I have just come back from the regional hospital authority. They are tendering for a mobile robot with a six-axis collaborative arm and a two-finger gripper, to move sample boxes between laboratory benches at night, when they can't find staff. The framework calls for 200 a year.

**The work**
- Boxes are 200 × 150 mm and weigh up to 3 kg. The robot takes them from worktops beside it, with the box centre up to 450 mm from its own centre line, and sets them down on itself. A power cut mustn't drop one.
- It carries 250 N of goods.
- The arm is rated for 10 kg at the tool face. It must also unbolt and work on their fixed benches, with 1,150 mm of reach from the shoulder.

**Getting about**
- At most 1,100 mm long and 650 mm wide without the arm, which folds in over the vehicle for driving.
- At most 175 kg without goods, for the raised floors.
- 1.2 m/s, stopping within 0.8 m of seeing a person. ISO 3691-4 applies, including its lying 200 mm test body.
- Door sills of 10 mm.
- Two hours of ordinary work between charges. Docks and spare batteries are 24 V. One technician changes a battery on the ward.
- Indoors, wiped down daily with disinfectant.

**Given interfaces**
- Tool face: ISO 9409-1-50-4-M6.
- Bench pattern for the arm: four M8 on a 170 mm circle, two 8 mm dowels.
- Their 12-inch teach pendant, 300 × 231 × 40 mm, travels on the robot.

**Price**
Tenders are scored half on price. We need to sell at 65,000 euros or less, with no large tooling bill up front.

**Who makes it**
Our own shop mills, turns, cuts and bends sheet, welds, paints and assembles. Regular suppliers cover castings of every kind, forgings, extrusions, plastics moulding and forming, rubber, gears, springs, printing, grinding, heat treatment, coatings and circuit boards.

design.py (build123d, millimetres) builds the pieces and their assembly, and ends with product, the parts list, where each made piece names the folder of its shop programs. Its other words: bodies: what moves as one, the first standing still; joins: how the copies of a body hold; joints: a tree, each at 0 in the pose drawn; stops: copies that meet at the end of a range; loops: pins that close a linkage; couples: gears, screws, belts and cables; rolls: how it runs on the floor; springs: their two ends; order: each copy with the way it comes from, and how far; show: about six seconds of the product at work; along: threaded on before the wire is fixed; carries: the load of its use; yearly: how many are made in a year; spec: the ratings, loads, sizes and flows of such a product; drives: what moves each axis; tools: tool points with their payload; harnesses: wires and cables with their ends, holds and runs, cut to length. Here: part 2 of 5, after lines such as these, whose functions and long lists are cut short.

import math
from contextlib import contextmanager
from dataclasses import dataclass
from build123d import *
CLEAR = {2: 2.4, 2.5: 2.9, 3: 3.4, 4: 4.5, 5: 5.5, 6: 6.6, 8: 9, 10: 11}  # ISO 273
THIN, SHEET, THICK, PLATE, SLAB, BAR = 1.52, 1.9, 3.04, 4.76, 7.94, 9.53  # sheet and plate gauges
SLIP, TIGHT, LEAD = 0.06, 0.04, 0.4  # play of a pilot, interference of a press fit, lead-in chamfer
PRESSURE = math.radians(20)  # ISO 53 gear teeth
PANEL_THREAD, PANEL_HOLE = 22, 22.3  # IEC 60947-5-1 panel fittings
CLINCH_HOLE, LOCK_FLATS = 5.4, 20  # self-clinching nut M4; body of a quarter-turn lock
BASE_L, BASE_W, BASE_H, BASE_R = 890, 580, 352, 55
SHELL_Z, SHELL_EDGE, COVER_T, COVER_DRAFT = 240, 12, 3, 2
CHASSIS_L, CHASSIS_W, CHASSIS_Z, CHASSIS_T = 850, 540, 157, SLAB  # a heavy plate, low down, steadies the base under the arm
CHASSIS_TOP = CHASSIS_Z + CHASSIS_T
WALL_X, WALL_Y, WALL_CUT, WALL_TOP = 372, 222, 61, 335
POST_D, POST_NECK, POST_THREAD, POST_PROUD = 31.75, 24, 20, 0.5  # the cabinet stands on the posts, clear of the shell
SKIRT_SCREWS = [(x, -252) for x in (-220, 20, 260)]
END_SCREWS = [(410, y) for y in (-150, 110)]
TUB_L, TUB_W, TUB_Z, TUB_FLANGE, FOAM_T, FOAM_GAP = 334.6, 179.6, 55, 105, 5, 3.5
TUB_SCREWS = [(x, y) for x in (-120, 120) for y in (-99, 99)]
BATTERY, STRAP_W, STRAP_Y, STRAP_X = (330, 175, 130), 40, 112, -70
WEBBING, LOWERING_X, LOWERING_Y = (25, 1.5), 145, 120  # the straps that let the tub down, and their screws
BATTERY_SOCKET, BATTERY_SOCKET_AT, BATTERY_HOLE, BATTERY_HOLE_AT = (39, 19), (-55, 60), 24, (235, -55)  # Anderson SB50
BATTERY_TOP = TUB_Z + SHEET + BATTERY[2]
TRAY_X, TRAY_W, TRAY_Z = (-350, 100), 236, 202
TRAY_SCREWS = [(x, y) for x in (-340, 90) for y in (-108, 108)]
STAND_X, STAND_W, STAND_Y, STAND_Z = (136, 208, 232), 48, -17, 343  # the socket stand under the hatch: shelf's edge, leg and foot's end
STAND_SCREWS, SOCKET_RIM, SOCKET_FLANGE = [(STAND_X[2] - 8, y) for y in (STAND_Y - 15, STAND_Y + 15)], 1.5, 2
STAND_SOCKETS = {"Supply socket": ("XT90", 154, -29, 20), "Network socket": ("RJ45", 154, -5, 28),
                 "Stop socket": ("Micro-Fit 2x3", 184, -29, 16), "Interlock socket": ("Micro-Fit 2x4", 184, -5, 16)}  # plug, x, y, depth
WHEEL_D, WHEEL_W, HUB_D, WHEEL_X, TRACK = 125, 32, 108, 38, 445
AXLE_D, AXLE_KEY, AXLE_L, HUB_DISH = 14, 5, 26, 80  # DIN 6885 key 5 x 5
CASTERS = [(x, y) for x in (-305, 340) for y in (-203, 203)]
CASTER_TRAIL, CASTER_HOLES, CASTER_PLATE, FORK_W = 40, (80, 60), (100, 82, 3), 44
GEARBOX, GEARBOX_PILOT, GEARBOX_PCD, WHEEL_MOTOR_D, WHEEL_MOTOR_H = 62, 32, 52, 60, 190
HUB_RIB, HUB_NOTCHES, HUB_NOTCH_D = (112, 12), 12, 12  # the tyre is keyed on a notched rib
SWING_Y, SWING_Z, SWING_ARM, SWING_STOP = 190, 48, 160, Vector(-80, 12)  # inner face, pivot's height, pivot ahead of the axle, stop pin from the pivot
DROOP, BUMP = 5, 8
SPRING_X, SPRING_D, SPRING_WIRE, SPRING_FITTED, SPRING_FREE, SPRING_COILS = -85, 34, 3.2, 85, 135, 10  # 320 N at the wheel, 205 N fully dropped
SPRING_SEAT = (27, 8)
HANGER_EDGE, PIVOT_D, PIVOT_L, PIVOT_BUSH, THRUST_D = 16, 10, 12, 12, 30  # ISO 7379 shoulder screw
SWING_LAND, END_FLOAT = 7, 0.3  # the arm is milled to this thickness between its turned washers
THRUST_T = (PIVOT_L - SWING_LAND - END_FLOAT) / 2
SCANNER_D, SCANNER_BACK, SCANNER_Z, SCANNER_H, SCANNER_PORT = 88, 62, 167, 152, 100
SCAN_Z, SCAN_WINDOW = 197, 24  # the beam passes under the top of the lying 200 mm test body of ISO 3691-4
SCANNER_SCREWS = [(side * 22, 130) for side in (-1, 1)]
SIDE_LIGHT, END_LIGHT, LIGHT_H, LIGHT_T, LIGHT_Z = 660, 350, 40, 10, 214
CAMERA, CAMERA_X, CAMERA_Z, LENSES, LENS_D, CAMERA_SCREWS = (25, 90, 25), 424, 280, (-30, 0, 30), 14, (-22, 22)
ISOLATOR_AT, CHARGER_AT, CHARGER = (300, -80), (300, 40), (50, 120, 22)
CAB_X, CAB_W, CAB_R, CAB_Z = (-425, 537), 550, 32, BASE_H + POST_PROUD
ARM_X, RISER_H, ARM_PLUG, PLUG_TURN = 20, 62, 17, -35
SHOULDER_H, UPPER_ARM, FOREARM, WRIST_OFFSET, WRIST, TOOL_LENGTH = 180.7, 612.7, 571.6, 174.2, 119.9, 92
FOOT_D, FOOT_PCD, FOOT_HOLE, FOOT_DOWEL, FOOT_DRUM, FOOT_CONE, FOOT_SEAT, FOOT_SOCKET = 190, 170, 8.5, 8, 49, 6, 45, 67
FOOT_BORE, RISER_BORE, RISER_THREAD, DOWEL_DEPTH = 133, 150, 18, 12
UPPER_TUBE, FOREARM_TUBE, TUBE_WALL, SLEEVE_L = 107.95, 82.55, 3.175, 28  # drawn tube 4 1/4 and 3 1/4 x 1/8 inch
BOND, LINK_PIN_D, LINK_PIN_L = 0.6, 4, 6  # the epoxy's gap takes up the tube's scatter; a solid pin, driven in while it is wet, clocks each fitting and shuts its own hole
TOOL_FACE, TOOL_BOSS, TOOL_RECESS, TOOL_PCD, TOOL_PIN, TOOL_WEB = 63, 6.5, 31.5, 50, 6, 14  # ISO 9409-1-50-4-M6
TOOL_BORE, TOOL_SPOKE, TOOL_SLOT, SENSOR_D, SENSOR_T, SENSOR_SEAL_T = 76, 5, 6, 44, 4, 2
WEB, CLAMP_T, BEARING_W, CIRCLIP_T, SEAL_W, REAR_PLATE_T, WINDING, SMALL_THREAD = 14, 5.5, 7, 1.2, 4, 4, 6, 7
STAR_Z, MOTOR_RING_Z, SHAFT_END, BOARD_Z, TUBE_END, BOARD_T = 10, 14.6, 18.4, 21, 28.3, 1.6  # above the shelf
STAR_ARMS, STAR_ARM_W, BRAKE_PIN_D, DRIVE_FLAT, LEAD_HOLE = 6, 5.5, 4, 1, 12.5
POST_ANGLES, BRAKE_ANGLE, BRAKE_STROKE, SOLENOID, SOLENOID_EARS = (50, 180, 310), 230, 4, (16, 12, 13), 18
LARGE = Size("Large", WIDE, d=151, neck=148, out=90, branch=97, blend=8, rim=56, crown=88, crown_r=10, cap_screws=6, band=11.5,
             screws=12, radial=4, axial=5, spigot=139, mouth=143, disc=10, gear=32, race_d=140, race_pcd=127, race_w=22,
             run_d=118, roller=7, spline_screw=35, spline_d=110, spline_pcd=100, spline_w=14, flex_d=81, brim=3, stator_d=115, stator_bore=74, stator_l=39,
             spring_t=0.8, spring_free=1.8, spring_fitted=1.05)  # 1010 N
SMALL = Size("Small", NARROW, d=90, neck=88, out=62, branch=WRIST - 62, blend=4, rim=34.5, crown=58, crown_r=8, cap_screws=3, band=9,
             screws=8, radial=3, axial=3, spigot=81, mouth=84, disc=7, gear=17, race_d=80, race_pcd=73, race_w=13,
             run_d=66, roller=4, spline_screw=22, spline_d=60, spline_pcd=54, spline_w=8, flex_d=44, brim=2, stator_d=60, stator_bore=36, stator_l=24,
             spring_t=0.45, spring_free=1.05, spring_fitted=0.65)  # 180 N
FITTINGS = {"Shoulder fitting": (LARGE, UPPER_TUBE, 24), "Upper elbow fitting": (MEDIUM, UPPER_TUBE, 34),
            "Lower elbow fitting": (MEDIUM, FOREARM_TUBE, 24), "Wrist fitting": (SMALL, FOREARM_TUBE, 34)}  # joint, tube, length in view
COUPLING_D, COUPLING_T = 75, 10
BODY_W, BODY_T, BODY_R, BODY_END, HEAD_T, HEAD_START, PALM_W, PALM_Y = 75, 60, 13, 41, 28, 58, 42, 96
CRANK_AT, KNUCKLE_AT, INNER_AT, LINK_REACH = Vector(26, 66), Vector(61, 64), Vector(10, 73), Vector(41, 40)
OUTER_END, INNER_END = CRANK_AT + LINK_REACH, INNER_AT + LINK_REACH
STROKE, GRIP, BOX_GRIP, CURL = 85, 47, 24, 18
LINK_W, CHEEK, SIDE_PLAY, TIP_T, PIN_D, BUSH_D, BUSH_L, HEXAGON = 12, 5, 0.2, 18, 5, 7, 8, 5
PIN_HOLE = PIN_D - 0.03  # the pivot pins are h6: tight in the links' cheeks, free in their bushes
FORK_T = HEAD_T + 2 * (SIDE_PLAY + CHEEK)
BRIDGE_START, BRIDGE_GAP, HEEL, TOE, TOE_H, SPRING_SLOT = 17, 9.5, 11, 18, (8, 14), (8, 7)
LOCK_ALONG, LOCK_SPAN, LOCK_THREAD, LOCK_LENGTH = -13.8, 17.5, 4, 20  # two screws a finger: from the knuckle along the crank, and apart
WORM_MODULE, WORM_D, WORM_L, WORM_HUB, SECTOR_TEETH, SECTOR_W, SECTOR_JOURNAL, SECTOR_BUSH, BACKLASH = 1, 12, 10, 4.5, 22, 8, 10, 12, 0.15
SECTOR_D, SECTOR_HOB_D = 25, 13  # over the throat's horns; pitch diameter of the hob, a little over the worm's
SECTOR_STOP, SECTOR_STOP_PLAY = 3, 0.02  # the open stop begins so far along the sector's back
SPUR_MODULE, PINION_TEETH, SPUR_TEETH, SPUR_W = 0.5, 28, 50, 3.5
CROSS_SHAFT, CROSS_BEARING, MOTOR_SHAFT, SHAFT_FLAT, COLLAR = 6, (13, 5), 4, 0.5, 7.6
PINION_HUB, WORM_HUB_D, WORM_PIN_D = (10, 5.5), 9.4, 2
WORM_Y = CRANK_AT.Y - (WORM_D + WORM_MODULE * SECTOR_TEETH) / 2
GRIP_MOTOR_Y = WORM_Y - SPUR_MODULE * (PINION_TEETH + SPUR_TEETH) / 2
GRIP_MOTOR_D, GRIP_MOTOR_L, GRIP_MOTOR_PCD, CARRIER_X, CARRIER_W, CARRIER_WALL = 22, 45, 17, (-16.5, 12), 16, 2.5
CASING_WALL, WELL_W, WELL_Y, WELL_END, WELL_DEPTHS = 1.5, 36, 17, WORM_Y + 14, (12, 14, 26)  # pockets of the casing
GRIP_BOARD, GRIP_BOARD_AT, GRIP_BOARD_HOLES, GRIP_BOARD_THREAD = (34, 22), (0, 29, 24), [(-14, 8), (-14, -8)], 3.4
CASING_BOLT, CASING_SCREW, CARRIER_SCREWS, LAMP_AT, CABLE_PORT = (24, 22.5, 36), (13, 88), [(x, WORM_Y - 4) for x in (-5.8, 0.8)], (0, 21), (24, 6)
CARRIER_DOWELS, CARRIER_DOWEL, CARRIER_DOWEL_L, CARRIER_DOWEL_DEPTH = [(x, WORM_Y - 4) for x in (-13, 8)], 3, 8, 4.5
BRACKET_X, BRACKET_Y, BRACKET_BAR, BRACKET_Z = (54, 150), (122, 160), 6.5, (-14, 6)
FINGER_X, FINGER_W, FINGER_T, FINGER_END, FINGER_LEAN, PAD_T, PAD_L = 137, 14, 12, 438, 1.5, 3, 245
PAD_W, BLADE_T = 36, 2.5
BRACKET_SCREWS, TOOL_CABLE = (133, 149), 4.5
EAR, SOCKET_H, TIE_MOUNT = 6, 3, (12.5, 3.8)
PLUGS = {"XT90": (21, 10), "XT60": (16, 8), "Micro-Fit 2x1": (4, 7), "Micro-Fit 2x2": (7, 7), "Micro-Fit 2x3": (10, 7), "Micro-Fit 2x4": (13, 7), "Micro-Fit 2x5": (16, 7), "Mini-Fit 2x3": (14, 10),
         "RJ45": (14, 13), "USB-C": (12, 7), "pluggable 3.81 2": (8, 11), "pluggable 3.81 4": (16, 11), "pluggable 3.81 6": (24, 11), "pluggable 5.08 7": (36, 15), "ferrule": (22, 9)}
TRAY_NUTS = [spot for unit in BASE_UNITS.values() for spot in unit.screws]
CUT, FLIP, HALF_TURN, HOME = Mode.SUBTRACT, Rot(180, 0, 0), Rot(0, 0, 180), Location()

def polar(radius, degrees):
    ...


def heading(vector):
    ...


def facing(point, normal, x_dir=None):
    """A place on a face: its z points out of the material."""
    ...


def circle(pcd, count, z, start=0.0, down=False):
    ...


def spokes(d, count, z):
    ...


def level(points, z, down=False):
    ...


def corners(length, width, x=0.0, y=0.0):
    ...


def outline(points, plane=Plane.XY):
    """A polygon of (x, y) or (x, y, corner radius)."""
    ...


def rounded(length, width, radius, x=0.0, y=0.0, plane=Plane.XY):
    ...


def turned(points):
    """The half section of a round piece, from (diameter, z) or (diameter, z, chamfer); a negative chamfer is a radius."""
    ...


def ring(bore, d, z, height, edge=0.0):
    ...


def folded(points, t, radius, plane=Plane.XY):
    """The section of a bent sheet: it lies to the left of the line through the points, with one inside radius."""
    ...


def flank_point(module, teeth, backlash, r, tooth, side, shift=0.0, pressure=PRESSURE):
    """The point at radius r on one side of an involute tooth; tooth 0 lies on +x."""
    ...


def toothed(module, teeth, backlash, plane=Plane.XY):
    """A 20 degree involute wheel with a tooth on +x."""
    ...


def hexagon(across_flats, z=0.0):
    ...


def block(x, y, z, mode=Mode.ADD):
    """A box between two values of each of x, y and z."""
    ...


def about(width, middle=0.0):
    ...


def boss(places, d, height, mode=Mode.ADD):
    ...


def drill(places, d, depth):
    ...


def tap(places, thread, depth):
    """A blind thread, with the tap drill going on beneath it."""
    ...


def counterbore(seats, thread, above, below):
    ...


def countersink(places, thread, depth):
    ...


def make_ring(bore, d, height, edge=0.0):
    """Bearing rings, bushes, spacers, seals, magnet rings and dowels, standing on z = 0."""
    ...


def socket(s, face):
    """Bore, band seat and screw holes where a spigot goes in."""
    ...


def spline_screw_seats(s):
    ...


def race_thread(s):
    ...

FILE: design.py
def make_flexspline(s):
    with BuildPart() as hat:
        top = s.web_z - s.brim_z - 1
        revolve(turned([(s.flex_d - 2, 0, 0.3), (s.race_d, 0, 0.3), (s.race_d, s.brim), (s.brim_bore, s.brim), (s.brim_bore, 1), (s.flex_d, 1), (s.flex_d, top), (s.flex_d - 2, top)]))
        boss(circle(s.race_pcd, s.screws, 0), CLEAR[s.axial], s.brim, CUT)
    return hat.part


def make_wave_generator(s):
    """Its bore is ordered with two flats."""
    bore, d, top = s.core.journal + SLIP / 2, s.flex_d - 2.2, s.spline_w - 1
    with BuildPart() as cam:
        revolve(ring(bore, d, 0, top, LEAD))
        for side in (1, -1):
            block(about(bore / 2), (side * (bore / 2 - DRIVE_FLAT + SLIP / 2), side * (bore / 2 + 1)), (0, top))
        revolve(ring(bore + 8, d - 10, top / 2, top), mode=CUT)
    return cam.part


def raceway(s):
    """The square track of the crossed rollers; it lies beyond the counterbores and the threads."""
    half = s.roller / math.sqrt(2)
    return turned([(s.run_d - 2 * half, s.roller_z), (s.run_d, s.roller_z - half), (s.run_d + 2 * half, s.roller_z), (s.run_d, s.roller_z + half)])


def make_inner_race(s):
    with BuildPart() as race:
        revolve(ring(s.flex_d + 3.02, s.run_d - 0.1, s.race_z, s.race_w, 0.2))
        revolve(raceway(s), mode=CUT)
        counterbore(spline_screw_seats(s), s.axial, s.race_w, s.race_w)
    return race.part


def make_outer_race(s):
    with BuildPart() as race:
        revolve(ring(s.run_d + 0.1, s.race_d, s.race_z, s.race_w, 0.3))
        revolve(raceway(s), mode=CUT)
        boss(circle(s.race_pcd, s.screws, s.race_z), s.axial, race_thread(s), CUT)
    return race.part


def make_circlip(c):
    r, eyes = c.groove / 2, about(2 * math.degrees(6 / c.groove))
    with BuildPart() as clip:
        with BuildSketch():
            with Locations((-0.6, 0)):
                Circle(r + c.clip_w - 0.6)
            with Locations(*[Rot(0, 0, angle) * Pos(r + c.lug / 2 - 1, 0) for angle in eyes]):
                SlotOverall(c.lug + 2, 4)
                with Locations((1.2, 0)):
                    Circle(1, mode=CUT)
            Circle(r, mode=CUT)
        extrude(amount=CIRCLIP_T)
        block((0, c.journal), about(2.5), (0, CIRCLIP_T), CUT)
    return clip.part


def make_solenoid():
    length, width, height = SOLENOID
    with BuildPart() as solenoid:
        block((0, length), about(width), (0, height))
        extrude(rounded(7, SOLENOID_EARS + 6, 2, length / 2), 2)
        drill([Pos(length / 2, y, 2) for y in about(SOLENOID_EARS)], CLEAR[3], 2)
        drill([facing((0, 0, STAR_Z + 1 - REAR_PLATE_T), (-1, 0, 0))], BRAKE_PIN_D + 0.1, length - 2)
    return solenoid.part


# ================================================================ arm: foot, links and tool flange
def make_riser():
    with BuildPart() as riser:
        revolve(ring(RISER_BORE, FOOT_D, 0, RISER_H, 0.3))
        tap(circle(FOOT_PCD, 4, RISER_H, 45), 8, RISER_THREAD)
        tap(circle(FOOT_PCD, 4, 0, 45, down=True), 8, RISER_THREAD)
        drill(circle(FOOT_PCD, 2, RISER_H), FOOT_DOWEL - 0.02, DOWEL_DEPTH)
    return riser.part


FOOT_H = SHOULDER_H - LARGE.out
FOOT_PORT = facing((0, 1.5 - LARGE.d / 2, FOOT_SOCKET), (0, -1, 0), (1, 0, 0))


def make_foot():
    with BuildPart() as foot:
        revolve(turned([(RISER_BORE, 0, LEAD), (FOOT_D, 0, 0.3), (FOOT_D, FOOT_DRUM), (LARGE.d, FOOT_DRUM + FOOT_CONE, -2), (LARGE.d, FOOT_H),
                        (FOOT_BORE, FOOT_H), (FOOT_BORE, FOOT_DRUM), (RISER_BORE, FOOT_DRUM - 10)]))
        socket(LARGE, Pos(0, 0, FOOT_H))
        with BuildSketch(Plane.XY.offset(FOOT_SEAT)):
            with PolarLocations(FOOT_PCD / 2 + 10, 4, 45):
                SlotCenterToCenter(20, 17)
        extrude(amount=2 * FOOT_CONE + 2, mode=CUT)
        drill(circle(FOOT_PCD, 4, FOOT_SEAT, 45), FOOT_HOLE, FOOT_SEAT)
        drill(circle(FOOT_PCD, 2, 0, down=True), FOOT_DOWEL + 0.03, DOWEL_DEPTH)
        boss([FOOT_PORT], 19, 3, CUT)
        drill([FOOT_PORT], 16, 10)
    return foot.part


def link_pins(d, *heights):
    return [facing((d / 2, 0, z), (1, 0, 0)) for z in heights]


def make_fitting(s, tube, length):
    """A link tube's end: spigot toward -z, flare, and a sleeve that is bonded into the tube."""
    sleeve, top, bore = tube - 2 * TUBE_WALL - BOND, length + SLEEVE_L, s.spigot - 5 * s.radial
    flare = [(s.neck, 3), (tube, 9, -9)] if s.neck > tube + 20 else [(s.neck, 2), (tube, 8)]
    inside = [(sleeve - 6, 2), (bore, -2)] if bore > sleeve - 6 else [(sleeve - 6, 8), (bore, 2)]
    with BuildPart() as fitting:
        revolve(turned([(bore, -s.band, LEAD), (s.spigot - SLIP, -s.band, 0.8), (s.spigot - SLIP, 0), (s.neck, 0), *flare, (tube, length, 0.3),
                        (sleeve, length), (sleeve, top, 1), (sleeve - 6, top, LEAD), *inside]))
        drill(spokes(s.spigot, s.screws, -s.band / 2), s.radial, 2.5 * s.radial + 0.5)
        drill(link_pins(sleeve, length + SLEEVE_L / 2), LINK_PIN_D, LINK_PIN_L)
    return fitting.part


def tube_length(link, first, second):
    return link - sum(FITTINGS[name][0].branch + FITTINGS[name][2] for name in (first, second))


UPPER_TUBE_L = tube_length(UPPER_ARM, "Shoulder fitting", "Upper elbow fitting")
FOREARM_TUBE_L = tube_length(FOREARM, "Lower elbow fitting", "Wrist fitting")


def tube_pins(d, length):
    return link_pins(d, SLEEVE_L / 2, length - SLEEVE_L / 2)


def make_link_tube(d, length):
    """Both pin holes are drilled in one clamping: they set the axes at the link's two ends parallel."""
    with BuildPart() as tube:
        revolve(ring(d - 2 * TUBE_WALL, d, 0, length).rotate(Axis.Z, 180))
        drill(tube_pins(d, length), LINK_PIN_D, LINK_PIN_L)
    return tube.part


TOOL_H, TOOL_THREAD = TOOL_LENGTH - SMALL.out, 5.5
TOOL_PORT = facing((0, SMALL.neck / 2 - 1, TOOL_WEB - 0.1), (0, 1, 0))


def make_turned_tool_flange():
    with BuildPart() as flange:
        revolve(turned([(0, 6), (TOOL_RECESS, 6), (TOOL_RECESS, 0, LEAD), (TOOL_FACE, 0, LEAD), (TOOL_FACE, TOOL_BOSS - 3), (SMALL.neck, TOOL_BOSS - 3, 3),
                        (SMALL.neck, TOOL_H), (TOOL_BORE, TOOL_H), (TOOL_BORE, TOOL_WEB), (0, TOOL_WEB)]))
        socket(SMALL, Pos(0, 0, TOOL_H))
    return flange.part


def make_tool_flange():
    """The tool face is z = 0; the socket for the last joint opens toward +z.
    The whole load of the tool passes four spokes, which are the force sensor's springs: 330 microstrain at 10 N m, 120 MPa at the wrist's peak."""
    radius = (TOOL_FACE + TOOL_BORE) / 4
    spoke = math.degrees(math.asin((TOOL_SPOKE + TOOL_SLOT) / 2 / radius))
    with BuildPart() as flange:
        add(make_turned_tool_flange())
        revolve(ring(TOOL_FACE, TOOL_BORE, 0, TOOL_WEB - TOOL_SPOKE), mode=CUT)
        with BuildSketch():
            with BuildLine(mode=Mode.PRIVATE):
                way = CenterArc((0, 0), radius, spoke - 45, 90 - 2 * spoke)
            with PolarLocations(0, 4):
                SlotArc(way, TOOL_SLOT)
        extrude(amount=TOOL_WEB, mode=CUT)
        tap(circle(TOOL_PCD, 4, 0, down=True), 6, 10.2)
        drill(circle(TOOL_PCD, 1, 0, 45, down=True), TOOL_PIN + 0.02, 7)
        boss([TOOL_PORT], 11, 2, CUT)
        drill([TOOL_PORT], 8, TOOL_THREAD)
    return flange.part


def make_force_sensor():
    """The amplifier sits on the tool flange's hub; a tail of gauges is bonded along each spoke."""
    with BuildPart() as sensor:
        revolve(ring(0, SENSOR_D, 0, SENSOR_T))
        with BuildSketch():
            with PolarLocations(0, 2, 45, 180):
                Rectangle(TOOL_BORE - 1, TOOL_SPOKE - 1)
        extrude(amount=0.3)
    return sensor.part


def make_round_socket(thread, collar, nose, length):
    with BuildPart() as part:
        revolve(turned([(0, -7), (thread, -7, 0.5), (thread, 0), (collar, 0), (collar, 3, 0.3), (nose, 3), (nose, length, 0.5), (0, length)]))
    return part.part


def make_arm_plug():
    """Angled plug; its cable leaves toward -y."""
    with BuildPart() as plug:
        revolve(turned([(ARM_PLUG, 4), (21, 4, 0.5), (21, 16), (19, 16), (19, 43, -4), (0, 43), (0, 13), (ARM_PLUG, 13)]))
        boss([facing((0, 0, 33), (0, -1, 0))], 14, 24)
    return plug.part


# ================================================================ gripper
CRANK, COUPLER = KNUCKLE_AT - CRANK_AT, OUTER_END - KNUCKLE_AT
KNEE = heading(COUPLER) - heading(CRANK)


def make_coupling():
    """Mates with ISO 9409-1-50-4-M6; z runs out from the tool face."""
    with BuildPart() as coupling:
        revolve(turned([(24, -3, LEAD), (TOOL_RECESS - SLIP, -3, LEAD), (TOOL_RECESS - SLIP, 0), (COUPLING_D, 0, 1), (COUPLING_D, COUPLING_T, 1), (24, COUPLING_T, LEAD)]))
        counterbore(circle(TOOL_PCD, 4, 3.5), 6, COUPLING_T, 3.5)
        drill(circle(TOOL_PCD, 1, COUPLING_T, -45), TOOL_PIN - 0.02, COUPLING_T)
        drill(level(corners(2 * CASING_BOLT[0], 2 * CASING_BOLT[1]), COUPLING_T), 5, COUPLING_T)
    return coupling.part


def casing_bolt_seats(sides=(1, -1)):
    return [facing((x * CASING_BOLT[0], CASING_BOLT[2], z * CASING_BOLT[1]), (0, 1, 0)) for x in (1, -1) for z in sides]


def grip_board_seats():
    return level([(u, GRIP_BOARD_AT[1] - v) for u, v in GRIP_BOARD_HOLES], GRIP_BOARD_AT[2], True)


def sector_pockets():
    """Each keeps a land that the sector's back comes to lie on when the fingers are wide open: the stop that the drive homes on."""
    back = Pos(CRANK_AT) * Rot(0, 0, SECTOR_TURN) * Pos(-SECTOR_BACK - SECTOR_STOP_PLAY, -SECTOR_STOP)
    with BuildSketch(mode=Mode.PRIVATE) as land:
        with Locations(back):
            Rectangle(SECTOR_D, SECTOR_D, align=Align.MAX)
        split(bisect_by=Plane.ZX.offset(WELL_END))
    with BuildSketch() as pockets:
        with Locations(CRANK_AT):
            Circle((SECTOR_D + 1) / 2)
        add(land.sketch, mode=CUT)
        fillet(pockets.vertices().sort_by_distance((back * Pos(-SECTOR_D / 2, 0)).position)[0], 2.5)
        mirror(about=Plane.YZ)
    return pockets.sketch


def make_casing(front):
    """One half of the gripper's casing; the halves meet at z = 0. The front one holds the board, the back one the drive."""
    half, inside, head, cheek = BODY_W / 2, BODY_W / 2 - CASING_WALL, HEAD_T / 2, CRANK_AT.X + 14.5
    edge = [(half, COUPLING_T), (half, 52, 7), (cheek, 58, 8), (cheek, 74, 10), (PALM_W / 2 + 2, 85, 7), (PALM_W / 2, PALM_Y, 5)]
    pair = lambda x, y, z=0.0, down=True: level([(x, y), (-x, y)], z, down)
    shallow, middle, deep = WELL_DEPTHS
    with BuildPart() as casing:
        extrude(rounded(BODY_W, BODY_T, BODY_R, plane=Plane.XZ.offset(-COUPLING_T)), COUPLING_T - HEAD_START)
        extrude(outline([(COUPLING_T, 0), (HEAD_START, 0), (HEAD_START, head), (BODY_END, BODY_T / 2), (COUPLING_T, BODY_T / 2)], Plane.YZ), half, both=True, mode=Mode.INTERSECT)
        extrude(outline([*edge, *[(-p[0], *p[1:]) for p in edge[::-1]]]), head)
        with BuildSketch() as room:
            add(outline([(x, y, 2.5) for x, y in ((inside, WELL_Y), (inside, WORM_Y + 9), (-inside, WORM_Y + 9), (-inside, WELL_Y))]))
            with Locations((0, (WORM_Y + WELL_END) / 2)):
                RectangleRounded(WELL_W, WELL_END - WORM_Y, 2.5)
        extrude(room.sketch, shallow, mode=CUT)
        extrude(sector_pockets(), SECTOR_W / 2 + 0.1, mode=CUT)
        extrude(rounded(WELL_W, WORM_Y + 6.2 - WELL_Y, 2.5, y=(WORM_Y + 6.2 + WELL_Y) / 2), middle, mode=CUT)
        drill(pair(CRANK_AT.X, CRANK_AT.Y), SECTOR_BUSH, head)
        drill(pair(INNER_AT.X, INNER_AT.Y), BUSH_D, head)
        counterbore(casing_bolt_seats([1]), 5, HEAD_START - CASING_BOLT[2], CASING_BOLT[2])
        if front:
            _, y, z = GRIP_BOARD_AT
            extrude(rounded(WELL_W, GRIP_BOARD[1] + 2, 2.5, y=y), z, mode=CUT)
            extrude(rounded(WELL_W - 7, GRIP_BOARD[1] + 2, 2.5, 3.5, y), deep, mode=CUT)
            tap(grip_board_seats(), 2, GRIP_BOARD_THREAD)
            drill([Pos(*LAMP_AT, BODY_T / 2)], 6, BODY_T / 2 - deep)
            drill([facing((half, *CABLE_PORT), (1, 0, 0))], 7, 3)
            counterbore(pair(*CASING_SCREW, head - 5, False), 4, 5, head)
        else:
            drill(pair(*CASING_SCREW), 4, head)
            counterbore(level([(-x, y) for x, y in CARRIER_SCREWS], middle + 4), 3, head, 4)
            drill(level([(-x, y) for x, y in CARRIER_DOWELS], middle, True), CARRIER_DOWEL - 0.02, CARRIER_DOWEL_DEPTH)
    return casing.part


MOTOR_SCREWS = [facing((CARRIER_X[1], GRIP_MOTOR_Y, z), (1, 0, 0)) for z in about(GRIP_MOTOR_PCD)]


def make_carrier():
    """Holds the motor and the cross shaft's two bearings at the spur gears' centre distance.
    Two dowels, reamed in one set-up with the sectors' bores, place it in the casing: they set the worms' centre distance."""
    (left, right), floor = CARRIER_X, -WELL_DEPTHS[1]
    wall, (near, far) = right - CARRIER_WALL, about(CARRIER_W, WORM_Y)
    with BuildPart() as carrier:
        extrude(outline([(left, far), (left, near), (wall, near), (wall, WELL_Y + 2), (right, WELL_Y + 2), (right, far)], Plane.XY.offset(floor)), 11.5 - floor)
        block(CARRIER_X, (WORM_Y + 6, far), (floor, -11.5), CUT)
        ends = [facing((left, WORM_Y, 0), (-1, 0, 0)), facing((right, WORM_Y, 0), (1, 0, 0))]
        drill(ends, *CROSS_BEARING)
        drill(ends[:1], CROSS_BEARING[0] - 2, right - left)
        drill([facing((right, GRIP_MOTOR_Y, 0), (1, 0, 0))], 10, CARRIER_WALL)
        countersink(MOTOR_SCREWS, 2, CARRIER_WALL)
        tap(level(CARRIER_SCREWS, floor, True), 3, 7)
        drill(level(CARRIER_DOWELS, floor, True), CARRIER_DOWEL + 0.02, CARRIER_DOWEL_DEPTH)
    return carrier.part


def make_grip_motor():
    with BuildPart() as motor:
        revolve(turned([(0, -GRIP_MOTOR_L), (GRIP_MOTOR_D, -GRIP_MOTOR_L, 1), (GRIP_MOTOR_D, 0, LEAD), (10 - SLIP, 0), (10 - SLIP, 2), (4.1, 2), (4.1, -6), (0, -6)]))
        drill(circle(GRIP_MOTOR_PCD, 2, 0), 2, 5)
    return motor.part


PINION_SCREW = facing((0, PINION_HUB[0] / 2, SPUR_W + 0.5 + PINION_HUB[1] / 2), (0, 1, 0))


def make_grip_motor_shaft():
    with BuildPart() as shaft:
        revolve(ring(0, MOTOR_SHAFT, -6 - CARRIER_WALL, 16 + CARRIER_WALL, 0.3))
        block(about(MOTOR_SHAFT), (MOTOR_SHAFT / 2 - SHAFT_FLAT, MOTOR_SHAFT), (0, 10), CUT)
    return shaft.part


def make_spur(teeth):
    """The spur gear has a D bore for the cross shaft; the pinion has a set screw on the flat of the motor's shaft."""
    with BuildPart() as gear:
        extrude(toothed(SPUR_MODULE, teeth, BACKLASH / 3, Plane.XY.offset(0.5)), SPUR_W)
        revolve(spur_hub(teeth, 0))
        if teeth == PINION_TEETH:
            boss([HOME], MOTOR_SHAFT + 0.02, 3 * SPUR_W, CUT)
            drill([PINION_SCREW], 3, PINION_HUB[0] / 2)
        else:
            extrude(d_bore(), 3 * SPUR_W, mode=CUT)
    return gear.part


def d_bore():
    with BuildSketch() as bore:
        Circle(CROSS_SHAFT / 2 + 0.015)
        split(bisect_by=Plane.ZX.offset(CROSS_SHAFT / 2 + 0.015 - SHAFT_FLAT), keep=Keep.BOTTOM)
    return bore.sketch.rotate(Axis.Z, -180 / SPUR_TEETH)


def spur_hub(teeth, bore):
    d, length = PINION_HUB[0], SPUR_W + 0.5 + (PINION_HUB[1] if teeth == PINION_TEETH else 0.4)
    return turned([(bore, 0), (COLLAR, 0), (COLLAR, 0.5), (d, 0.5), (d, length), (bore, length)])


def worm_section():
    end, hub = WORM_L / 2, -WORM_L / 2 - WORM_HUB
    return turned([(CROSS_SHAFT + 0.02, hub), (COLLAR, hub), (COLLAR, hub + 0.5), (WORM_HUB_D, hub + 0.5), (WORM_HUB_D, -end), (WORM_D + 2 * WORM_MODULE, -end, 1),
                   (WORM_D + 2 * WORM_MODULE, end, 1), (CROSS_SHAFT + 0.02, end)])


WORM_PIN = facing((0, WORM_HUB_D / 2, -WORM_L / 2 - 2), (0, 1, 0))


def make_worm(left_hand):
    """One start, 4.8 degrees of lead: it locks itself down to a friction of 0.08. A gap faces +x at z = 0."""
    lead, r, flank = math.pi * WORM_MODULE, WORM_D / 2, math.tan(math.radians(20))
    gap = [(r + rise, side * (lead / 4 + rise * flank)) for rise, side in ((-1.25, -1), (1.2, -1), (1.2, 1), (-1.25, 1))]
    with BuildPart() as turn:
        with BuildLine() as path:
            Helix(lead, lead, r, lefthand=left_hand)
        sweep(outline(gap, Plane.XZ), path.line, is_frenet=True)
    with BuildPart() as worm:
        revolve(worm_section().rotate(Axis.Z, 120))
        for k in range(-3, 3):
            add(turn.part.moved(Pos(0, 0, k * lead)), mode=CUT)
        drill([WORM_PIN], WORM_PIN_D, WORM_HUB_D)
    return worm.part


def cross_pin_holes():
    return [facing((0, -CROSS_SHAFT / 2, z), (0, -1, 0)) for z in about(2 * (CRANK_AT.X + WORM_PIN.position.Z))]


def make_cross_shaft():
    half = CRANK_AT.X + WORM_L / 2
    with BuildPart() as shaft:
        revolve(ring(0, CROSS_SHAFT, -half, 2 * half, 0.3))
        block(about(CROSS_SHAFT), (CROSS_SHAFT / 2 - SHAFT_FLAT, CROSS_SHAFT), (CARRIER_X[1], half), CUT)
        drill(cross_pin_holes(), WORM_PIN_D, CROSS_SHAFT)
    return shaft.part


SECTOR_HELIX = math.degrees(math.atan(WORM_MODULE / WORM_D))
SECTOR_TURN = -90 + 4 * 360 / SECTOR_TEETH
SECTOR_BACK, THROAT_CENTRE = 5.5, (WORM_MODULE * (SECTOR_TEETH + 2) + SECTOR_HOB_D) / 2


def throat_shift(z):
    """How many modules further out the teeth stand at z from the middle, where they wrap round the worm."""
    return (SECTOR_HOB_D / 2 - math.sqrt((SECTOR_HOB_D / 2) ** 2 - z ** 2)) / WORM_MODULE


def throat_pressure(z):
    """The pressure angle at z from the middle: the worm's flank is cut aslant there."""
    return math.atan(math.tan(PRESSURE) * math.sqrt(1 - (2 * z / SECTOR_HOB_D) ** 2))


def sector_section():
    with BuildSketch(Plane.XZ) as section:
        Rectangle(SECTOR_D / 2, SECTOR_W, align=(Align.MIN, Align.CENTER))
        with Locations((THROAT_CENTRE, 0)):
            Circle(SECTOR_HOB_D / 2, mode=CUT)
    return section.sketch


def tooth_gap(z, left_hand):
    shift, pressure, turn = throat_shift(z), throat_pressure(z), math.degrees(2 * z / (WORM_D * SECTOR_TEETH)) * (-1 if left_hand else 1)
    pitch_r, tip = WORM_MODULE * SECTOR_TEETH / 2, SECTOR_D / 2 + 0.1 * shift
    root = pitch_r + WORM_MODULE * (shift - 1.25)
    foot = max(pitch_r * math.cos(pressure), root + 0.25)
    with BuildSketch(Plane(Pos(0, 0, z) * Rot(0, 0, turn))) as gap:
        with BuildLine():
            one, other = ([flank_point(WORM_MODULE, SECTOR_TEETH, BACKLASH, r, tooth, side, shift, pressure) for r in (root, foot, (foot + tip) / 2, tip)] for tooth, side in ((0, 1), (1, -1)))
            Polyline(one[1], one[0], other[0], other[1])
            ThreePointArc(*other[1:])
            Polyline(other[-1], polar(tip + 1, 180 / SECTOR_TEETH), one[-1])
            ThreePointArc(*one[:0:-1])
        make_face()
    return gap.sketch


def make_sector(left_hand):
    """A throated bronze worm wheel, run in with its hardened worm in grease. Two teeth touch it along lines:
    450 MPa on the flanks at the rated grip and 550 at the peak, where this bronze bears 680 in short duty."""
    with BuildPart() as gap:
        loft([tooth_gap(k * (SECTOR_W + 0.2) / 6, left_hand) for k in range(-3, 4)])
    with BuildPart() as sector:
        revolve(sector_section().rotate(Axis.Z, 180))
        with PolarLocations(0, SECTOR_TEETH):
            add(gap.part, mode=CUT)
        split(bisect_by=Plane.YZ.offset(-SECTOR_BACK))
        revolve(ring(0, SECTOR_JOURNAL, -HEAD_T / 2, HEAD_T, LEAD))
        extrude(hexagon(HEXAGON - TIGHT / 2), HEAD_T, both=True, mode=CUT)
    return sector.part


def make_crank_shaft():
    """Its press fits in crank and sector hold it, so its flats are ground to h6."""
    with BuildPart() as shaft:
        extrude(Plane.YZ * hexagon(HEXAGON), FORK_T / 2, both=True)
    return shaft.part


def link_outline(length):
    with BuildSketch() as sketch:
        SlotCenterPoint((length / 2, 0), (0, 0), LINK_W)
    return sketch.sketch


CRANK_HEXAGON_TURN = SECTOR_TURN - heading(CRANK)
LOCK_SEATS = [facing((LOCK_ALONG, -LINK_W / 2, z), (0, -1, 0)) for z in about(LOCK_SPAN)]  # under the crank's bridge, seen from the knuckle
LOCK_HOLES = [Rot(0, 0, -KNEE) * seat * Pos(0, 0, -LINK_W) for seat in LOCK_SEATS]


def make_crank():
    """A fork at each end; the bridge between them carries both stops of the coupler."""
    gap = about(HEAD_T + 2 * SIDE_PLAY)
    with BuildPart() as crank:
        extrude(link_outline(CRANK.length), FORK_T / 2, both=True)
        block((-LINK_W, BRIDGE_START), about(2 * LINK_W), gap, CUT)
        block((CRANK.length - BRIDGE_GAP, CRANK.length + LINK_W), about(2 * LINK_W), gap, CUT)
        extrude(hexagon(HEXAGON - TIGHT).rotate(Axis.Z, CRANK_HEXAGON_TURN), FORK_T, both=True, mode=CUT)
        drill([Pos(CRANK.length, 0, FORK_T / 2)], PIN_HOLE, FORK_T)
        drill([Pos(CRANK.length, 0) * seat for seat in LOCK_SEATS], CLEAR[LOCK_THREAD], LINK_W)
    return crank.part


def make_coupler():
    """Its toe lies on the crank's bridge while the pads are parallel; its heel ends the curl."""
    r, heel = LINK_W / 2, 180 + math.degrees(math.acos(BRIDGE_GAP / HEEL)) + CURL - KNEE
    tangent = math.degrees(math.acos(r / HEEL))
    with BuildPart() as coupler:
        with BuildSketch() as side:
            add(link_outline(COUPLER.length))
            add(outline([(0, r), (-TOE, r), (-TOE, r + TOE_H[0]), (0, r + TOE_H[1])]).rotate(Axis.Z, -KNEE))
            fillet([v for v in side.vertices() if abs(v.Y - r) < 0.01 and 1 < v.X < COUPLER.length - 1], 3.3)
            add(outline([(0, 0), polar(r, heel - tangent), polar(HEEL, heel), polar(r, heel + tangent)]))
        extrude(amount=HEAD_T / 2, both=True)
        block((-2 * LINK_W, SPRING_SLOT[0]), about(4 * LINK_W), about(SPRING_SLOT[1]), CUT)
        block((COUPLER.length - 13, COUPLER.length + LINK_W), about(2 * LINK_W), about(TIP_T + 2 * SIDE_PLAY), CUT)
        drill([Pos(0, 0, HEAD_T / 2)], BUSH_D, HEAD_T)
        drill([Pos(COUPLER.length, 0, HEAD_T / 2)], PIN_HOLE, HEAD_T)
        drill(LOCK_HOLES, LOCK_THREAD, TOE_H[1])
    return coupler.part


def make_inner_link():
    length, wide = LINK_REACH.length, about(2 * LINK_W)
    with BuildPart() as link:
        extrude(link_outline(length), FORK_T / 2, both=True)
        block((-LINK_W, 28), wide, about(HEAD_T + 2 * SIDE_PLAY), CUT)
        block((length - 13, length + LINK_W), wide, about(TIP_T + 2 * SIDE_PLAY), CUT)
        for side in (1, -1):
            block((35, length + LINK_W), wide, (side * HEAD_T / 2, side * FORK_T), CUT)
        drill(level([(0, 0), (length, 0)], FORK_T / 2), PIN_HOLE, FORK_T)
    return link.part


def pad_screw_places(sunk=0.0):
    return [facing((STROKE / 2 + sunk, y, 0), (-1, 0, 0)) for y in BRACKET_SCREWS]


def make_fingertip():
    pad, back, end = STROKE / 2, BRACKET_X[0], BRACKET_Y[1]
    (ix, iy, _), (ox, oy, _) = INNER_END, OUTER_END
    with BuildPart() as tip:
        extrude(outline([(pad, end), (pad, iy - 3, 6), (ox + 3, oy - 8, 5.5), (ox + 8, oy + 3, 5.5), (back, iy + 7, 2.5), (back, end)]), TIP_T / 2, both=True)
        drill(level([(ix, iy), (ox, oy)], TIP_T / 2), BUSH_D, TIP_T)
        countersink(pad_screw_places(), 4, back - pad)
    return tip.part


FINGER_PLACE = Pos(FINGER_X, BRACKET_Y[0]) * Rot(0, 0, 90 + FINGER_LEAN)
FINGER_L, FINGER_SCREWS = FINGER_END - BRACKET_Y[0], [(y - BRACKET_Y[0], 0) for y in BRACKET_SCREWS]


def make_finger_bracket():
    """The long finger lies in a groove, whose walls take the gripping moment."""
    (x0, x1), (y0, y1), t = BRACKET_X, BRACKET_Y, BRACKET_Z[1] - BRACKET_Z[0]
    window, seat = y1 - y0 - 2 * BRACKET_BAR, about(FINGER_W + 6, FINGER_X - 1)
    with BuildPart() as bracket:
        block(BRACKET_X, BRACKET_Y, BRACKET_Z)
        for start, end in ((x0 + 7, seat[0]), (seat[1], x1 + 10)):
            extrude(rounded(end - start, window, 3.5, (start + end) / 2, (y0 + y1) / 2), t, both=True, mode=CUT)
        with Locations(FINGER_PLACE):
            Box(FINGER_L, FINGER_W + SLIP, FINGER_T, mode=CUT)
        drill([facing((x0, y, 0), (-1, 0, 0)) for y in BRACKET_SCREWS], 4, 11)
        drill([FINGER_PLACE * p for p in level(FINGER_SCREWS, 0)], 4, t)
    return bracket.part

def make_long_finger():
    """A bar with a broad blade for the pad, so that a box can't swivel between the fingers."""
    with BuildPart() as finger:
        extrude(rounded(FINGER_L, FINGER_T, 3, FINGER_L / 2, plane=Plane.XZ), FINGER_W / 2, both=True)
        extrude(rounded(PAD_L + 6, PAD_W, 3, FINGER_L - 3 - PAD_L / 2, plane=Plane.XZ.offset(-FINGER_W / 2)), BLADE_T)
        fillet([e for e in finger.edges().filter_by(Axis.Y) if abs(e.center().X + PAD_L + 6 - FINGER_L) < 0.01 and abs(e.center().Z) < FINGER_T / 2 + 1], 6.5)
        countersink(level(FINGER_SCREWS, FINGER_T / 2), 4, FINGER_T)
    return finger.part


def make_finger_pad():
    with BuildPart() as pad:
        extrude(rounded(PAD_L, PAD_W, 2), PAD_T)
    return pad.part


SPRING_COIL_R, SPRING_LEG_D = 3.4, 0.8


def torsion_legs():
    """Root and tip of the leg under the crank's bridge, and of the one on the coupler; x runs along the crank."""
    legs = []
    for corner, side in ((Vector(-BRIDGE_GAP, -LINK_W / 2), 1), (Vector(SPRING_SLOT[0], -LINK_W / 2).rotate(Axis.Z, KNEE), -1)):
        angle = heading(corner) + side * math.degrees(math.acos((SPRING_COIL_R - SPRING_LEG_D / 2 + 0.2) / corner.length))
        root = Vector(*polar(SPRING_COIL_R, angle), 2 * side)
        legs.append((root, root + Vector(*polar(corner.length + 1.5, angle - 90 * side))))
    return legs


def make_torsion_spring():
    with BuildPart() as spring:
        revolve(ring(2 * SPRING_COIL_R - 0.9, 2 * SPRING_COIL_R + 0.9, -2.6, 5.2))
        for root, tip in torsion_legs():
            boss([facing(root, tip - root)], SPRING_LEG_D, (tip - root).length)
    return spring.part


def make_gripper_board():
    with BuildPart() as board:
        extrude(rounded(*GRIP_BOARD, 2), BOARD_T)
        drill(level(GRIP_BOARD_HOLES, BOARD_T), 2.2, BOARD_T)
    return board.part


def make_lamp_lens():
    with BuildPart() as lens:
        revolve(turned([(0, -4), (5.9, -4, 0.3), (5.9, 0), (10, 0), (10, 1.5, -1.2), (0, 1.5)]))
    return lens.part


def make_grommet():
    with BuildPart() as grommet:
        revolve(turned([(TOOL_CABLE, -3), (8.5, -3), (8.5, -CASING_WALL), (7, -CASING_WALL), (7, 0), (9.5, 0), (7, 5), (TOOL_CABLE, 5)]))
    return grommet.part


# ================================================================ mobile base
HALVES = (HOME, HALF_TURN)  # walls, covers, scanners and lights repeat by half a turn
SCANNER_PLACE = Pos(WALL_X - WALL_CUT / 2, WALL_Y - WALL_CUT / 2, SCANNER_Z) * Rot(0, 0, 45)
LIGHTS = {"Side light": (SIDE_LIGHT, facing((WALL_CUT / 2, -WALL_Y, LIGHT_Z), (0, -1, 0), (1, 0, 0))),
          "End light": (END_LIGHT, facing((WALL_X, -WALL_CUT / 2, LIGHT_Z), (1, 0, 0), (0, 1, 0)))}
LIGHT_LEAD = 110  # from a strip's middle to its leads
BRACKET_HOLES = [facing((WALL_X + SHEET, y, CAMERA_Z - 20), (1, 0, 0)) for y in CAMERA_SCREWS]


def scanner_back(y, z, out=SHEET):
    return SCANNER_PLACE * facing((-out, y, z), (-1, 0, 0))


def camera_back(x):
    return facing((x, 0, CAMERA_Z + CAMERA[2] / 2), (-1, 0, 0))


def light_screws(length):
    return level([(x, 0) for x in about(length - 30)], LIGHT_T - 4)


def make_chassis_plate():
    both = lambda spots: [(k * x, k * y) for x, y in spots for k in (1, -1)]
    with BuildPart() as plate:
        with BuildSketch():
            RectangleRounded(CHASSIS_L, CHASSIS_W, 45)
            RectangleRounded(TUB_L - 2 * SHEET, TUB_W - 2 * SHEET, 3, mode=CUT)
            with Locations(*[(WHEEL_X, side * (SWING_Y - GEARBOX / 2)) for side in (1, -1)]):
                RectangleRounded(WHEEL_MOTOR_D + 46, WHEEL_MOTOR_D + 8, 20, mode=CUT)
            with Locations(CHARGER_AT):
                RectangleRounded(30, 60, 8, mode=CUT)
        extrude(amount=CHASSIS_T)
        drill(level([p for x, y in CASTERS for p in corners(*CASTER_HOLES, x, y)], CHASSIS_T), 8, CHASSIS_T)
        drill(level([(WHEEL_X + SPRING_X, side * (SWING_Y + SLAB / 2)) for side in (1, -1)], CHASSIS_T), CLEAR[10], CHASSIS_T)
        small = [*both(SKIRT_SCREWS + END_SCREWS), *TRAY_SCREWS, *TUB_SCREWS, *corners(2 * LOWERING_X, 2 * LOWERING_Y), (STRAP_X, STRAP_Y), (STRAP_X, -STRAP_Y), *charger_screws(), *STAND_SCREWS]
        drill(level(small, CHASSIS_T), 4, CHASSIS_T)
        drill(level([ISOLATOR_AT], CHASSIS_T), PANEL_HOLE, CHASSIS_T)
        drill(level([BATTERY_HOLE_AT], CHASSIS_T), BATTERY_HOLE, CHASSIS_T)
    return plate.part


def charger_screws():
    return [(CHARGER_AT[0], y) for y in about(CHARGER[1] - 16, CHARGER_AT[1])]


def make_chassis_wall():
    plan = [(WALL_CUT - WALL_X, -WALL_Y), (WALL_X, -WALL_Y), (WALL_X, WALL_Y - WALL_CUT), (WALL_X - WALL_CUT + 1.4, WALL_Y - 1.4)]
    with BuildPart() as wall:
        extrude(folded(plan, SHEET, 2, Plane.XY.offset(CHASSIS_TOP)), WALL_TOP - CHASSIS_TOP)
        drill([scanner_back(y, z) for y, z in SCANNER_SCREWS], CLEAR[5], SHEET)
        drill([scanner_back(0, SCANNER_PORT)], 24, SHEET)
        for length, place in LIGHTS.values():
            drill([place * p for p in light_screws(length)], CLINCH_HOLE, LIGHT_T)
            drill([place * Pos(LIGHT_LEAD, 0)], 14, SHEET)
        drill(BRACKET_HOLES, CLINCH_HOLE, 2 * SHEET)
        drill([camera_back(WALL_X - SHEET)], 16, SHEET)
    return wall.part


def make_battery_tub():
    """Screwed on from below: to change the battery, its plug is pulled from the front, and the tub is let down to the floor on its two straps and drawn out between the rear casters."""
    half = [(TUB_W / 2, TUB_Z), (TUB_W / 2, CHASSIS_Z - SHEET), (TUB_FLANGE, CHASSIS_Z - SHEET)]
    with BuildPart() as tub:
        extrude(folded([*[(-y, z) for y, z in half[::-1]], *half], SHEET, 2, Plane.YZ), TUB_L / 2 - 8, both=True)
        extrude(folded([(-TUB_L / 2, TUB_Z + 30), (-TUB_L / 2, TUB_Z), (TUB_L / 2, TUB_Z), (TUB_L / 2, TUB_Z + 30)], SHEET, 2, Plane.XZ), TUB_W / 2 - 8, both=True)
        drill(level(TUB_SCREWS, CHASSIS_Z), CLEAR[4], SHEET)
    return tub.part


def make_lowering_strap():
    """Passes under the tub and carries it once its screws are out; the cam buckle pays out the webbing."""
    (width, t), side = WEBBING, TUB_W / 2
    half = [(side + 2, TUB_Z - t - 0.1), (TUB_FLANGE + 3, CHASSIS_Z - t), (TUB_FLANGE + 25, CHASSIS_Z - t)]
    with BuildPart() as strap:
        extrude(folded([*[(-y, z) for y, z in half[::-1]], *half], t, 1, Plane.YZ), width / 2, both=True)
        block(about(width + 9), (side + 7, side + 22), (TUB_Z + 37, TUB_Z + 69))
        drill(level([(0, LOWERING_Y), (0, -LOWERING_Y)], CHASSIS_Z), CLEAR[4], t)
    return strap.part


def make_top_post():
    shoulder, top = BASE_H - COVER_T - CHASSIS_TOP, CAB_Z - CHASSIS_TOP
    with BuildPart() as post:
        revolve(turned([(0, 0), (POST_D, 0, 1), (POST_D, shoulder, LEAD), (POST_NECK, shoulder), (POST_NECK, top, LEAD), (0, top)]))
        tap([Pos(0, 0, top)], 10, POST_THREAD)
    return post.part


def make_hanger():
    """The pivot is the origin. One plate carries the pivot and the stop pin, so that both seat on one plane."""
    (back, front), drop = (SWING_STOP.X - HANGER_EDGE, HANGER_EDGE), CHASSIS_Z - SWING_Z
    with BuildPart() as hanger:
        extrude(outline([(back, drop), (back, SWING_STOP.Y - HANGER_EDGE, 12), (front, -HANGER_EDGE, 12), (front, drop)]), SLAB)
        drill([Pos(0, 0, SLAB), Pos(SWING_STOP.X, SWING_STOP.Y, SLAB)], 8, SLAB)
    return hanger.part


SWING_PIVOT, SWING_SKIM = Vector(SWING_ARM, SWING_Z - WHEEL_D / 2), (SLAB - SWING_LAND) / 2


def make_swing_arm_blank():
    """The axle is the origin. The pivot lies low, so that driving and braking change the wheel's load little. A tongue centres the spring; the slot's ends limit the travel."""
    seat, tongue, tail, nose, low = CHASSIS_Z - SPRING_FITTED - WHEEL_D / 2, about(SPRING_SEAT[0] - 1, SPRING_X), about(SPRING_D + 14, SPRING_X), SWING_ARM + 16, SWING_PIVOT.Y - 16
    play = math.degrees(0.25 / SWING_STOP.length)
    with BuildPart() as arm:
        with BuildSketch():
            add(outline([(tail[0], seat - 24, 10), (-32, low, 20), (nose, low, 12), (nose, low + 40, 12), (SWING_ARM + SWING_STOP.X, 31, 20), (-32, 31, 12), (tail[1], seat, 4), (tongue[1], seat),
                         (tongue[1] - 2, seat + 12, 4), (tongue[0] + 2, seat + 12, 4), (tongue[0], seat), (tail[0], seat, 4)]))
            with BuildLine(mode=Mode.PRIVATE) as sweep_line:
                CenterArc(SWING_PIVOT, SWING_STOP.length, heading(SWING_STOP) - DROOP + play, DROOP + BUMP - 2 * play)
            SlotArc(sweep_line.edges()[0], PIVOT_D + 0.5, mode=CUT)
        extrude(amount=SLAB)
        drill([Pos(SWING_PIVOT.X, SWING_PIVOT.Y, SLAB)], PIVOT_BUSH, SLAB)
        drill([Pos(0, 0, SLAB)], GEARBOX_PILOT + 0.4, SLAB)
        drill(circle(GEARBOX_PCD, 4, SLAB, 45), CLEAR[5], SLAB)
    return arm.part


def make_swing_arm():
    """Both faces of the nose are milled and left bare: the end float doesn't depend on the plate's gauge or on its paint."""
    nose = (SWING_ARM + SWING_STOP.X - THRUST_D, 2 * SWING_ARM)
    with BuildPart() as arm:
        add(make_swing_arm_blank())
        for face in (0, SLAB):
            block(nose, about(SWING_ARM), about(2 * SWING_SKIM, face), CUT)
    return arm.part


def make_thrust_washer():
    return make_ring(PIVOT_D + 0.3, THRUST_D, THRUST_T, 0.2)


def make_suspension_spring():
    with BuildPart() as spring:
        revolve(ring(SPRING_D - 2 * SPRING_WIRE, SPRING_D, 0, SPRING_FITTED))
    return spring.part


def make_shoulder_screw(d, length, thread):
    with BuildPart() as screw:
        revolve(turned([(0, -1.2 * thread), (thread, -1.2 * thread, 0.5), (thread, 0), (d - 0.04, 0), (d - 0.04, length), (1.6 * d, length),
                        (1.6 * d, length + 0.7 * d, 0.5), (0, length + 0.7 * d)]))
        extrude(hexagon(d / 2, length + 0.7 * d), -0.4 * d, mode=CUT)
    return screw.part


def make_wheel_gearmotor():
    """Right-angle gearmotor: the output face is z = 0 and the motor stands along +y."""
    with BuildPart() as motor:
        extrude(rounded(GEARBOX, GEARBOX - 4, 8), -GEARBOX)
        boss([facing((0, GEARBOX / 2 - 3, -GEARBOX / 2), (0, 1, 0))], WHEEL_MOTOR_D, WHEEL_MOTOR_H - GEARBOX / 2 + 3)
        boss([HOME], GEARBOX_PILOT, 4)
        drill([Pos(0, 0, 4)], 20.1, 34)
        drill(circle(GEARBOX_PCD, 4, 0, 45), 5, 12)
    return motor.part


HUB_FACE = TRACK / 2 - WHEEL_W / 2 - SWING_Y


def make_wheel_axle():
    end = HUB_FACE + AXLE_L - 0.5
    with BuildPart() as axle:
        revolve(turned([(0, -30), (20, -30), (20, HUB_FACE), (AXLE_D - 0.02, HUB_FACE), (AXLE_D - 0.02, end, 0.8), (0, end)]))
        block((0, AXLE_D / 2 + 2), about(AXLE_KEY - 0.02), (HUB_FACE + 2, end - 2))
        drill([Pos(0, 0, end)], 5, 14)
    return axle.part


def hub_section():
    d, (near, far) = HUB_RIB[0], about(HUB_RIB[1], WHEEL_W / 2)
    return turned([(AXLE_D, 0, LEAD), (HUB_D, 0), (HUB_D, near), (d, near), (d, far), (HUB_D, far), (HUB_D, WHEEL_W), (HUB_DISH + 12, WHEEL_W), (HUB_DISH, AXLE_L), (AXLE_D, AXLE_L, LEAD)])


def make_wheel_hub():
    """The rim is left bare, blasted and primed for the tyre. Even unbonded, its rib holds 2 kN sideways and the notches 60 N m."""
    with BuildPart() as hub:
        revolve(hub_section())
        boss(circle(HUB_D + HUB_NOTCH_D + 0.4, HUB_NOTCHES, 0, 180 / HUB_NOTCHES), HUB_NOTCH_D, WHEEL_W, CUT)
        block((0, AXLE_D / 2 + 2.3), about(AXLE_KEY), (0, WHEEL_W), CUT)
    return hub.part


def make_tyre():
    with BuildPart() as tyre:
        revolve(turned([(HUB_D, 0), (WHEEL_D - 1, 0, -3), (WHEEL_D, WHEEL_W / 2), (WHEEL_D - 1, WHEEL_W, -3), (HUB_D, WHEEL_W)]))
        add(make_wheel_hub(), mode=CUT)
    return tyre.part


def make_caster_plate():
    length, width, t = CASTER_PLATE
    with BuildPart() as plate:
        extrude(rounded(length, width, 10), -t)
        revolve(turned([(0, -t), (54, -t), (54, -7), (20, -7), (20, -15), (0, -15)]))
        drill(level(corners(*CASTER_HOLES), 0), CLEAR[8], t)
    return plate.part


def make_caster_fork():
    axle = WHEEL_D / 2 - CHASSIS_Z
    with BuildPart() as fork:
        extrude(outline([(32, -13), (28, -33, 10), (-16, -49, 25), (-24, axle - 18, 17), (-60, axle - 18, 17), (-58, -39, 30), (-32, -13)], Plane.XZ), FORK_W / 2, both=True)
        boss([facing((-CASTER_TRAIL, -WHEEL_W / 2 - 2, axle), (0, 1, 0))], WHEEL_D + 8, WHEEL_W + 4, CUT)
        revolve(ring(0, 74, -19, 11.9, -4))
        drill([HOME], 20.1, 15.1)
        drill([facing((-CASTER_TRAIL, FORK_W / 2, axle), (0, 1, 0))], 8.2, FORK_W)
    return fork.part


def make_caster_wheel():
    half = [(12.1, WHEEL_W / 2 + 1.8), (22, WHEEL_W / 2 + 1.8), (24, WHEEL_W / 2 - 1), (94, WHEEL_W / 2 - 3), (98, WHEEL_W / 2), (WHEEL_D, WHEEL_W / 2, -9)]
    with BuildPart() as wheel:
        revolve(turned([*half, *[(p[0], -p[1], *p[2:]) for p in half[::-1]]]))
    return wheel.part


BATTERY_MOUTH = facing((BATTERY[0] / 2 - SOCKET_H, *BATTERY_SOCKET_AT), (1, 0, 0), (0, 1, 0))


def make_battery():
    with BuildPart() as battery:
        extrude(rounded(*BATTERY[:2], 8), BATTERY[2])
        fillet(battery.edges().filter_by(Plane.XY), 3)
        extrude(rounded(*BATTERY_SOCKET, 1, plane=Plane(BATTERY_MOUTH)), SOCKET_H, mode=CUT)
    return battery.part


def make_battery_strap():
    top, side, end = BATTERY_TOP + FOAM_GAP, BATTERY[1] / 2 + 3, STRAP_Y + 10
    with BuildPart() as strap:
        extrude(folded([(-end, CHASSIS_TOP), (-side, CHASSIS_TOP), (-side, top), (side, top), (side, CHASSIS_TOP), (end, CHASSIS_TOP)], SHEET, 2, Plane.YZ), STRAP_W / 2, both=True)
        drill(level([(0, STRAP_Y), (0, -STRAP_Y)], CHASSIS_TOP + SHEET), CLEAR[5], SHEET)
    return strap.part


def make_battery_pad():
    with BuildPart() as pad:
        block(about(STRAP_W - 10), about(BATTERY[1] - 15), (-FOAM_T, 0))
    return pad.part


def make_electronics_tray():
    with BuildPart() as tray:
        extrude(rounded(TRAY_X[1] - TRAY_X[0], TRAY_W, 6, sum(TRAY_X) / 2), THICK)
        drill(level(TRAY_SCREWS, THICK), CLEAR[4], THICK)
        drill(level(TRAY_NUTS, THICK), CLINCH_HOLE, THICK)
    return tray.part


def make_socket_stand():
    """Holds the base's four sockets just under the hatch, where a hand reaches them through the cabinet's door."""
    edge, leg, foot = STAND_X
    with BuildPart() as stand:
        extrude(folded([(foot, CHASSIS_TOP + THICK), (leg, CHASSIS_TOP + THICK), (leg, STAND_Z), (edge, STAND_Z)], THICK, 3.2, Plane.XZ.offset(-STAND_Y)), STAND_W / 2, both=True)
        drill(level(STAND_SCREWS, CHASSIS_TOP + THICK), CLEAR[4], THICK)
        for plug, x, y, _ in STAND_SOCKETS.values():
            across, deep = (size + 2 * SOCKET_RIM + 0.2 for size in PLUGS[plug])
            block(about(across, x), about(deep, y), (STAND_Z - THICK, STAND_Z), CUT)
    return stand.part


def make_panel_socket(plug, depth):
    """Its flange lies on the sheet at z = 0, and two barbs catch beneath."""
    across, deep = (size + 2 * SOCKET_RIM for size in PLUGS[plug])
    barb = [(across / 2 + 0.6, -THICK), (across / 2, -THICK - 4)]
    with BuildPart() as part:
        block(about(across), about(deep), (-depth, 0))
        extrude(rounded(across + 3, deep + 3, 1), SOCKET_FLANGE)
        extrude(outline([*barb, *[(-x, z) for x, z in barb[::-1]]], Plane.XZ), 2.5, both=True)
        block(*(about(size + 0.4) for size in PLUGS[plug]), (SOCKET_FLANGE - SOCKET_H, SOCKET_FLANGE), CUT)
    return part.part


def make_unit(unit):
    """A bought electronic unit with its sockets, on two ears or on a top-hat rail."""
    length, width, height = unit.size
    with BuildPart() as case:
        extrude(rounded(length, width, 3), height)
        if unit.on_rail:
            extrude(outline([(-17, 0), (17, 0), (17, 2), (17.55, 2), (17.55, 3), (-17.55, 3), (-17.55, 2), (-17, 2)], Plane.XZ), width, both=True, mode=CUT)
        else:
            extrude(rounded(length + 4 * EAR, 24, 4), 2)
            drill(level([(x, 0) for x in about(length + 2 * EAR)], 2), CLEAR[4], 2)
        for name, (plug, _, _) in unit.sockets.items():
            across, deep = PLUGS[plug]
            extrude(rounded(across + 3, deep + 3, 1, plane=Plane(unit.mouth(name))), -SOCKET_H)
            extrude(rounded(across + 0.4, deep + 0.4, 0.2, plane=Plane(unit.mouth(name))), -SOCKET_H, mode=CUT)
    return case.part


def make_scanner():
    """Hangs head down, close over the chassis; its back is x = 0. The beam leaves by the middle of the conical window, just over the covers' ledge."""
    low, high = about(SCAN_WINDOW, SCAN_Z - SCANNER_Z)
    with BuildPart() as scanner:
        revolve(turned([(0, 0), (SCANNER_D, 0, -6), (SCANNER_D, low - 2), (SCANNER_D - 18, low), (SCANNER_D - 4, high), (SCANNER_D, high), (SCANNER_D, SCANNER_H), (0, SCANNER_H)])
                .moved(Pos(SCANNER_BACK, 0)), Axis((SCANNER_BACK, 0, 0), (0, 0, 1)))
        block((0, SCANNER_BACK), about(SCANNER_D - 8), (70, SCANNER_H))
        drill([facing((0, y, z), (-1, 0, 0)) for y, z in SCANNER_SCREWS], 5, 10)
        drill([facing((0, 0, SCANNER_PORT), (-1, 0, 0))], 12, 4)
    return scanner.part


def make_light_strip(length):
    with BuildPart() as strip:
        extrude(rounded(length, LIGHT_H, 4), LIGHT_T)
        fillet(strip.faces().sort_by(Axis.Z)[-1].edges(), 3)
        counterbore(light_screws(length), 4, 4, LIGHT_T)
    return strip.part


def make_camera():
    with BuildPart() as camera:
        extrude(rounded(*CAMERA[1:], 8, y=CAMERA[2] / 2, plane=Plane.YZ), CAMERA[0] / 2, both=True)
        drill([facing((CAMERA[0] / 2, y, CAMERA[2] / 2), (1, 0, 0)) for y in LENSES], LENS_D - 4, 1)
        drill(level([(0, y) for y in CAMERA_SCREWS], 0, True), 4, 8)
    return camera.part


def make_camera_bracket():
    with BuildPart() as bracket:
        extrude(folded([(CAMERA_X + 10, CAMERA_Z), (WALL_X, CAMERA_Z), (WALL_X, CAMERA_Z - 30)], SHEET, 2, Plane.XZ), 32, both=True)
        drill(BRACKET_HOLES, CLEAR[4], SHEET)
        drill(level([(CAMERA_X, y) for y in CAMERA_SCREWS], CAMERA_Z), CLEAR[4], SHEET)
    return bracket.part


def make_charging_contacts():
    with BuildPart() as pad:
        extrude(rounded(*CHARGER[:2], 6), -4)
        for y in about(44):
            extrude(rounded(CHARGER[0] - 8, 34, 4, y=y), -CHARGER[2])
        drill(level([(0, y) for y in about(CHARGER[1] - 16)], 0), CLEAR[4], 4)
    return pad.part
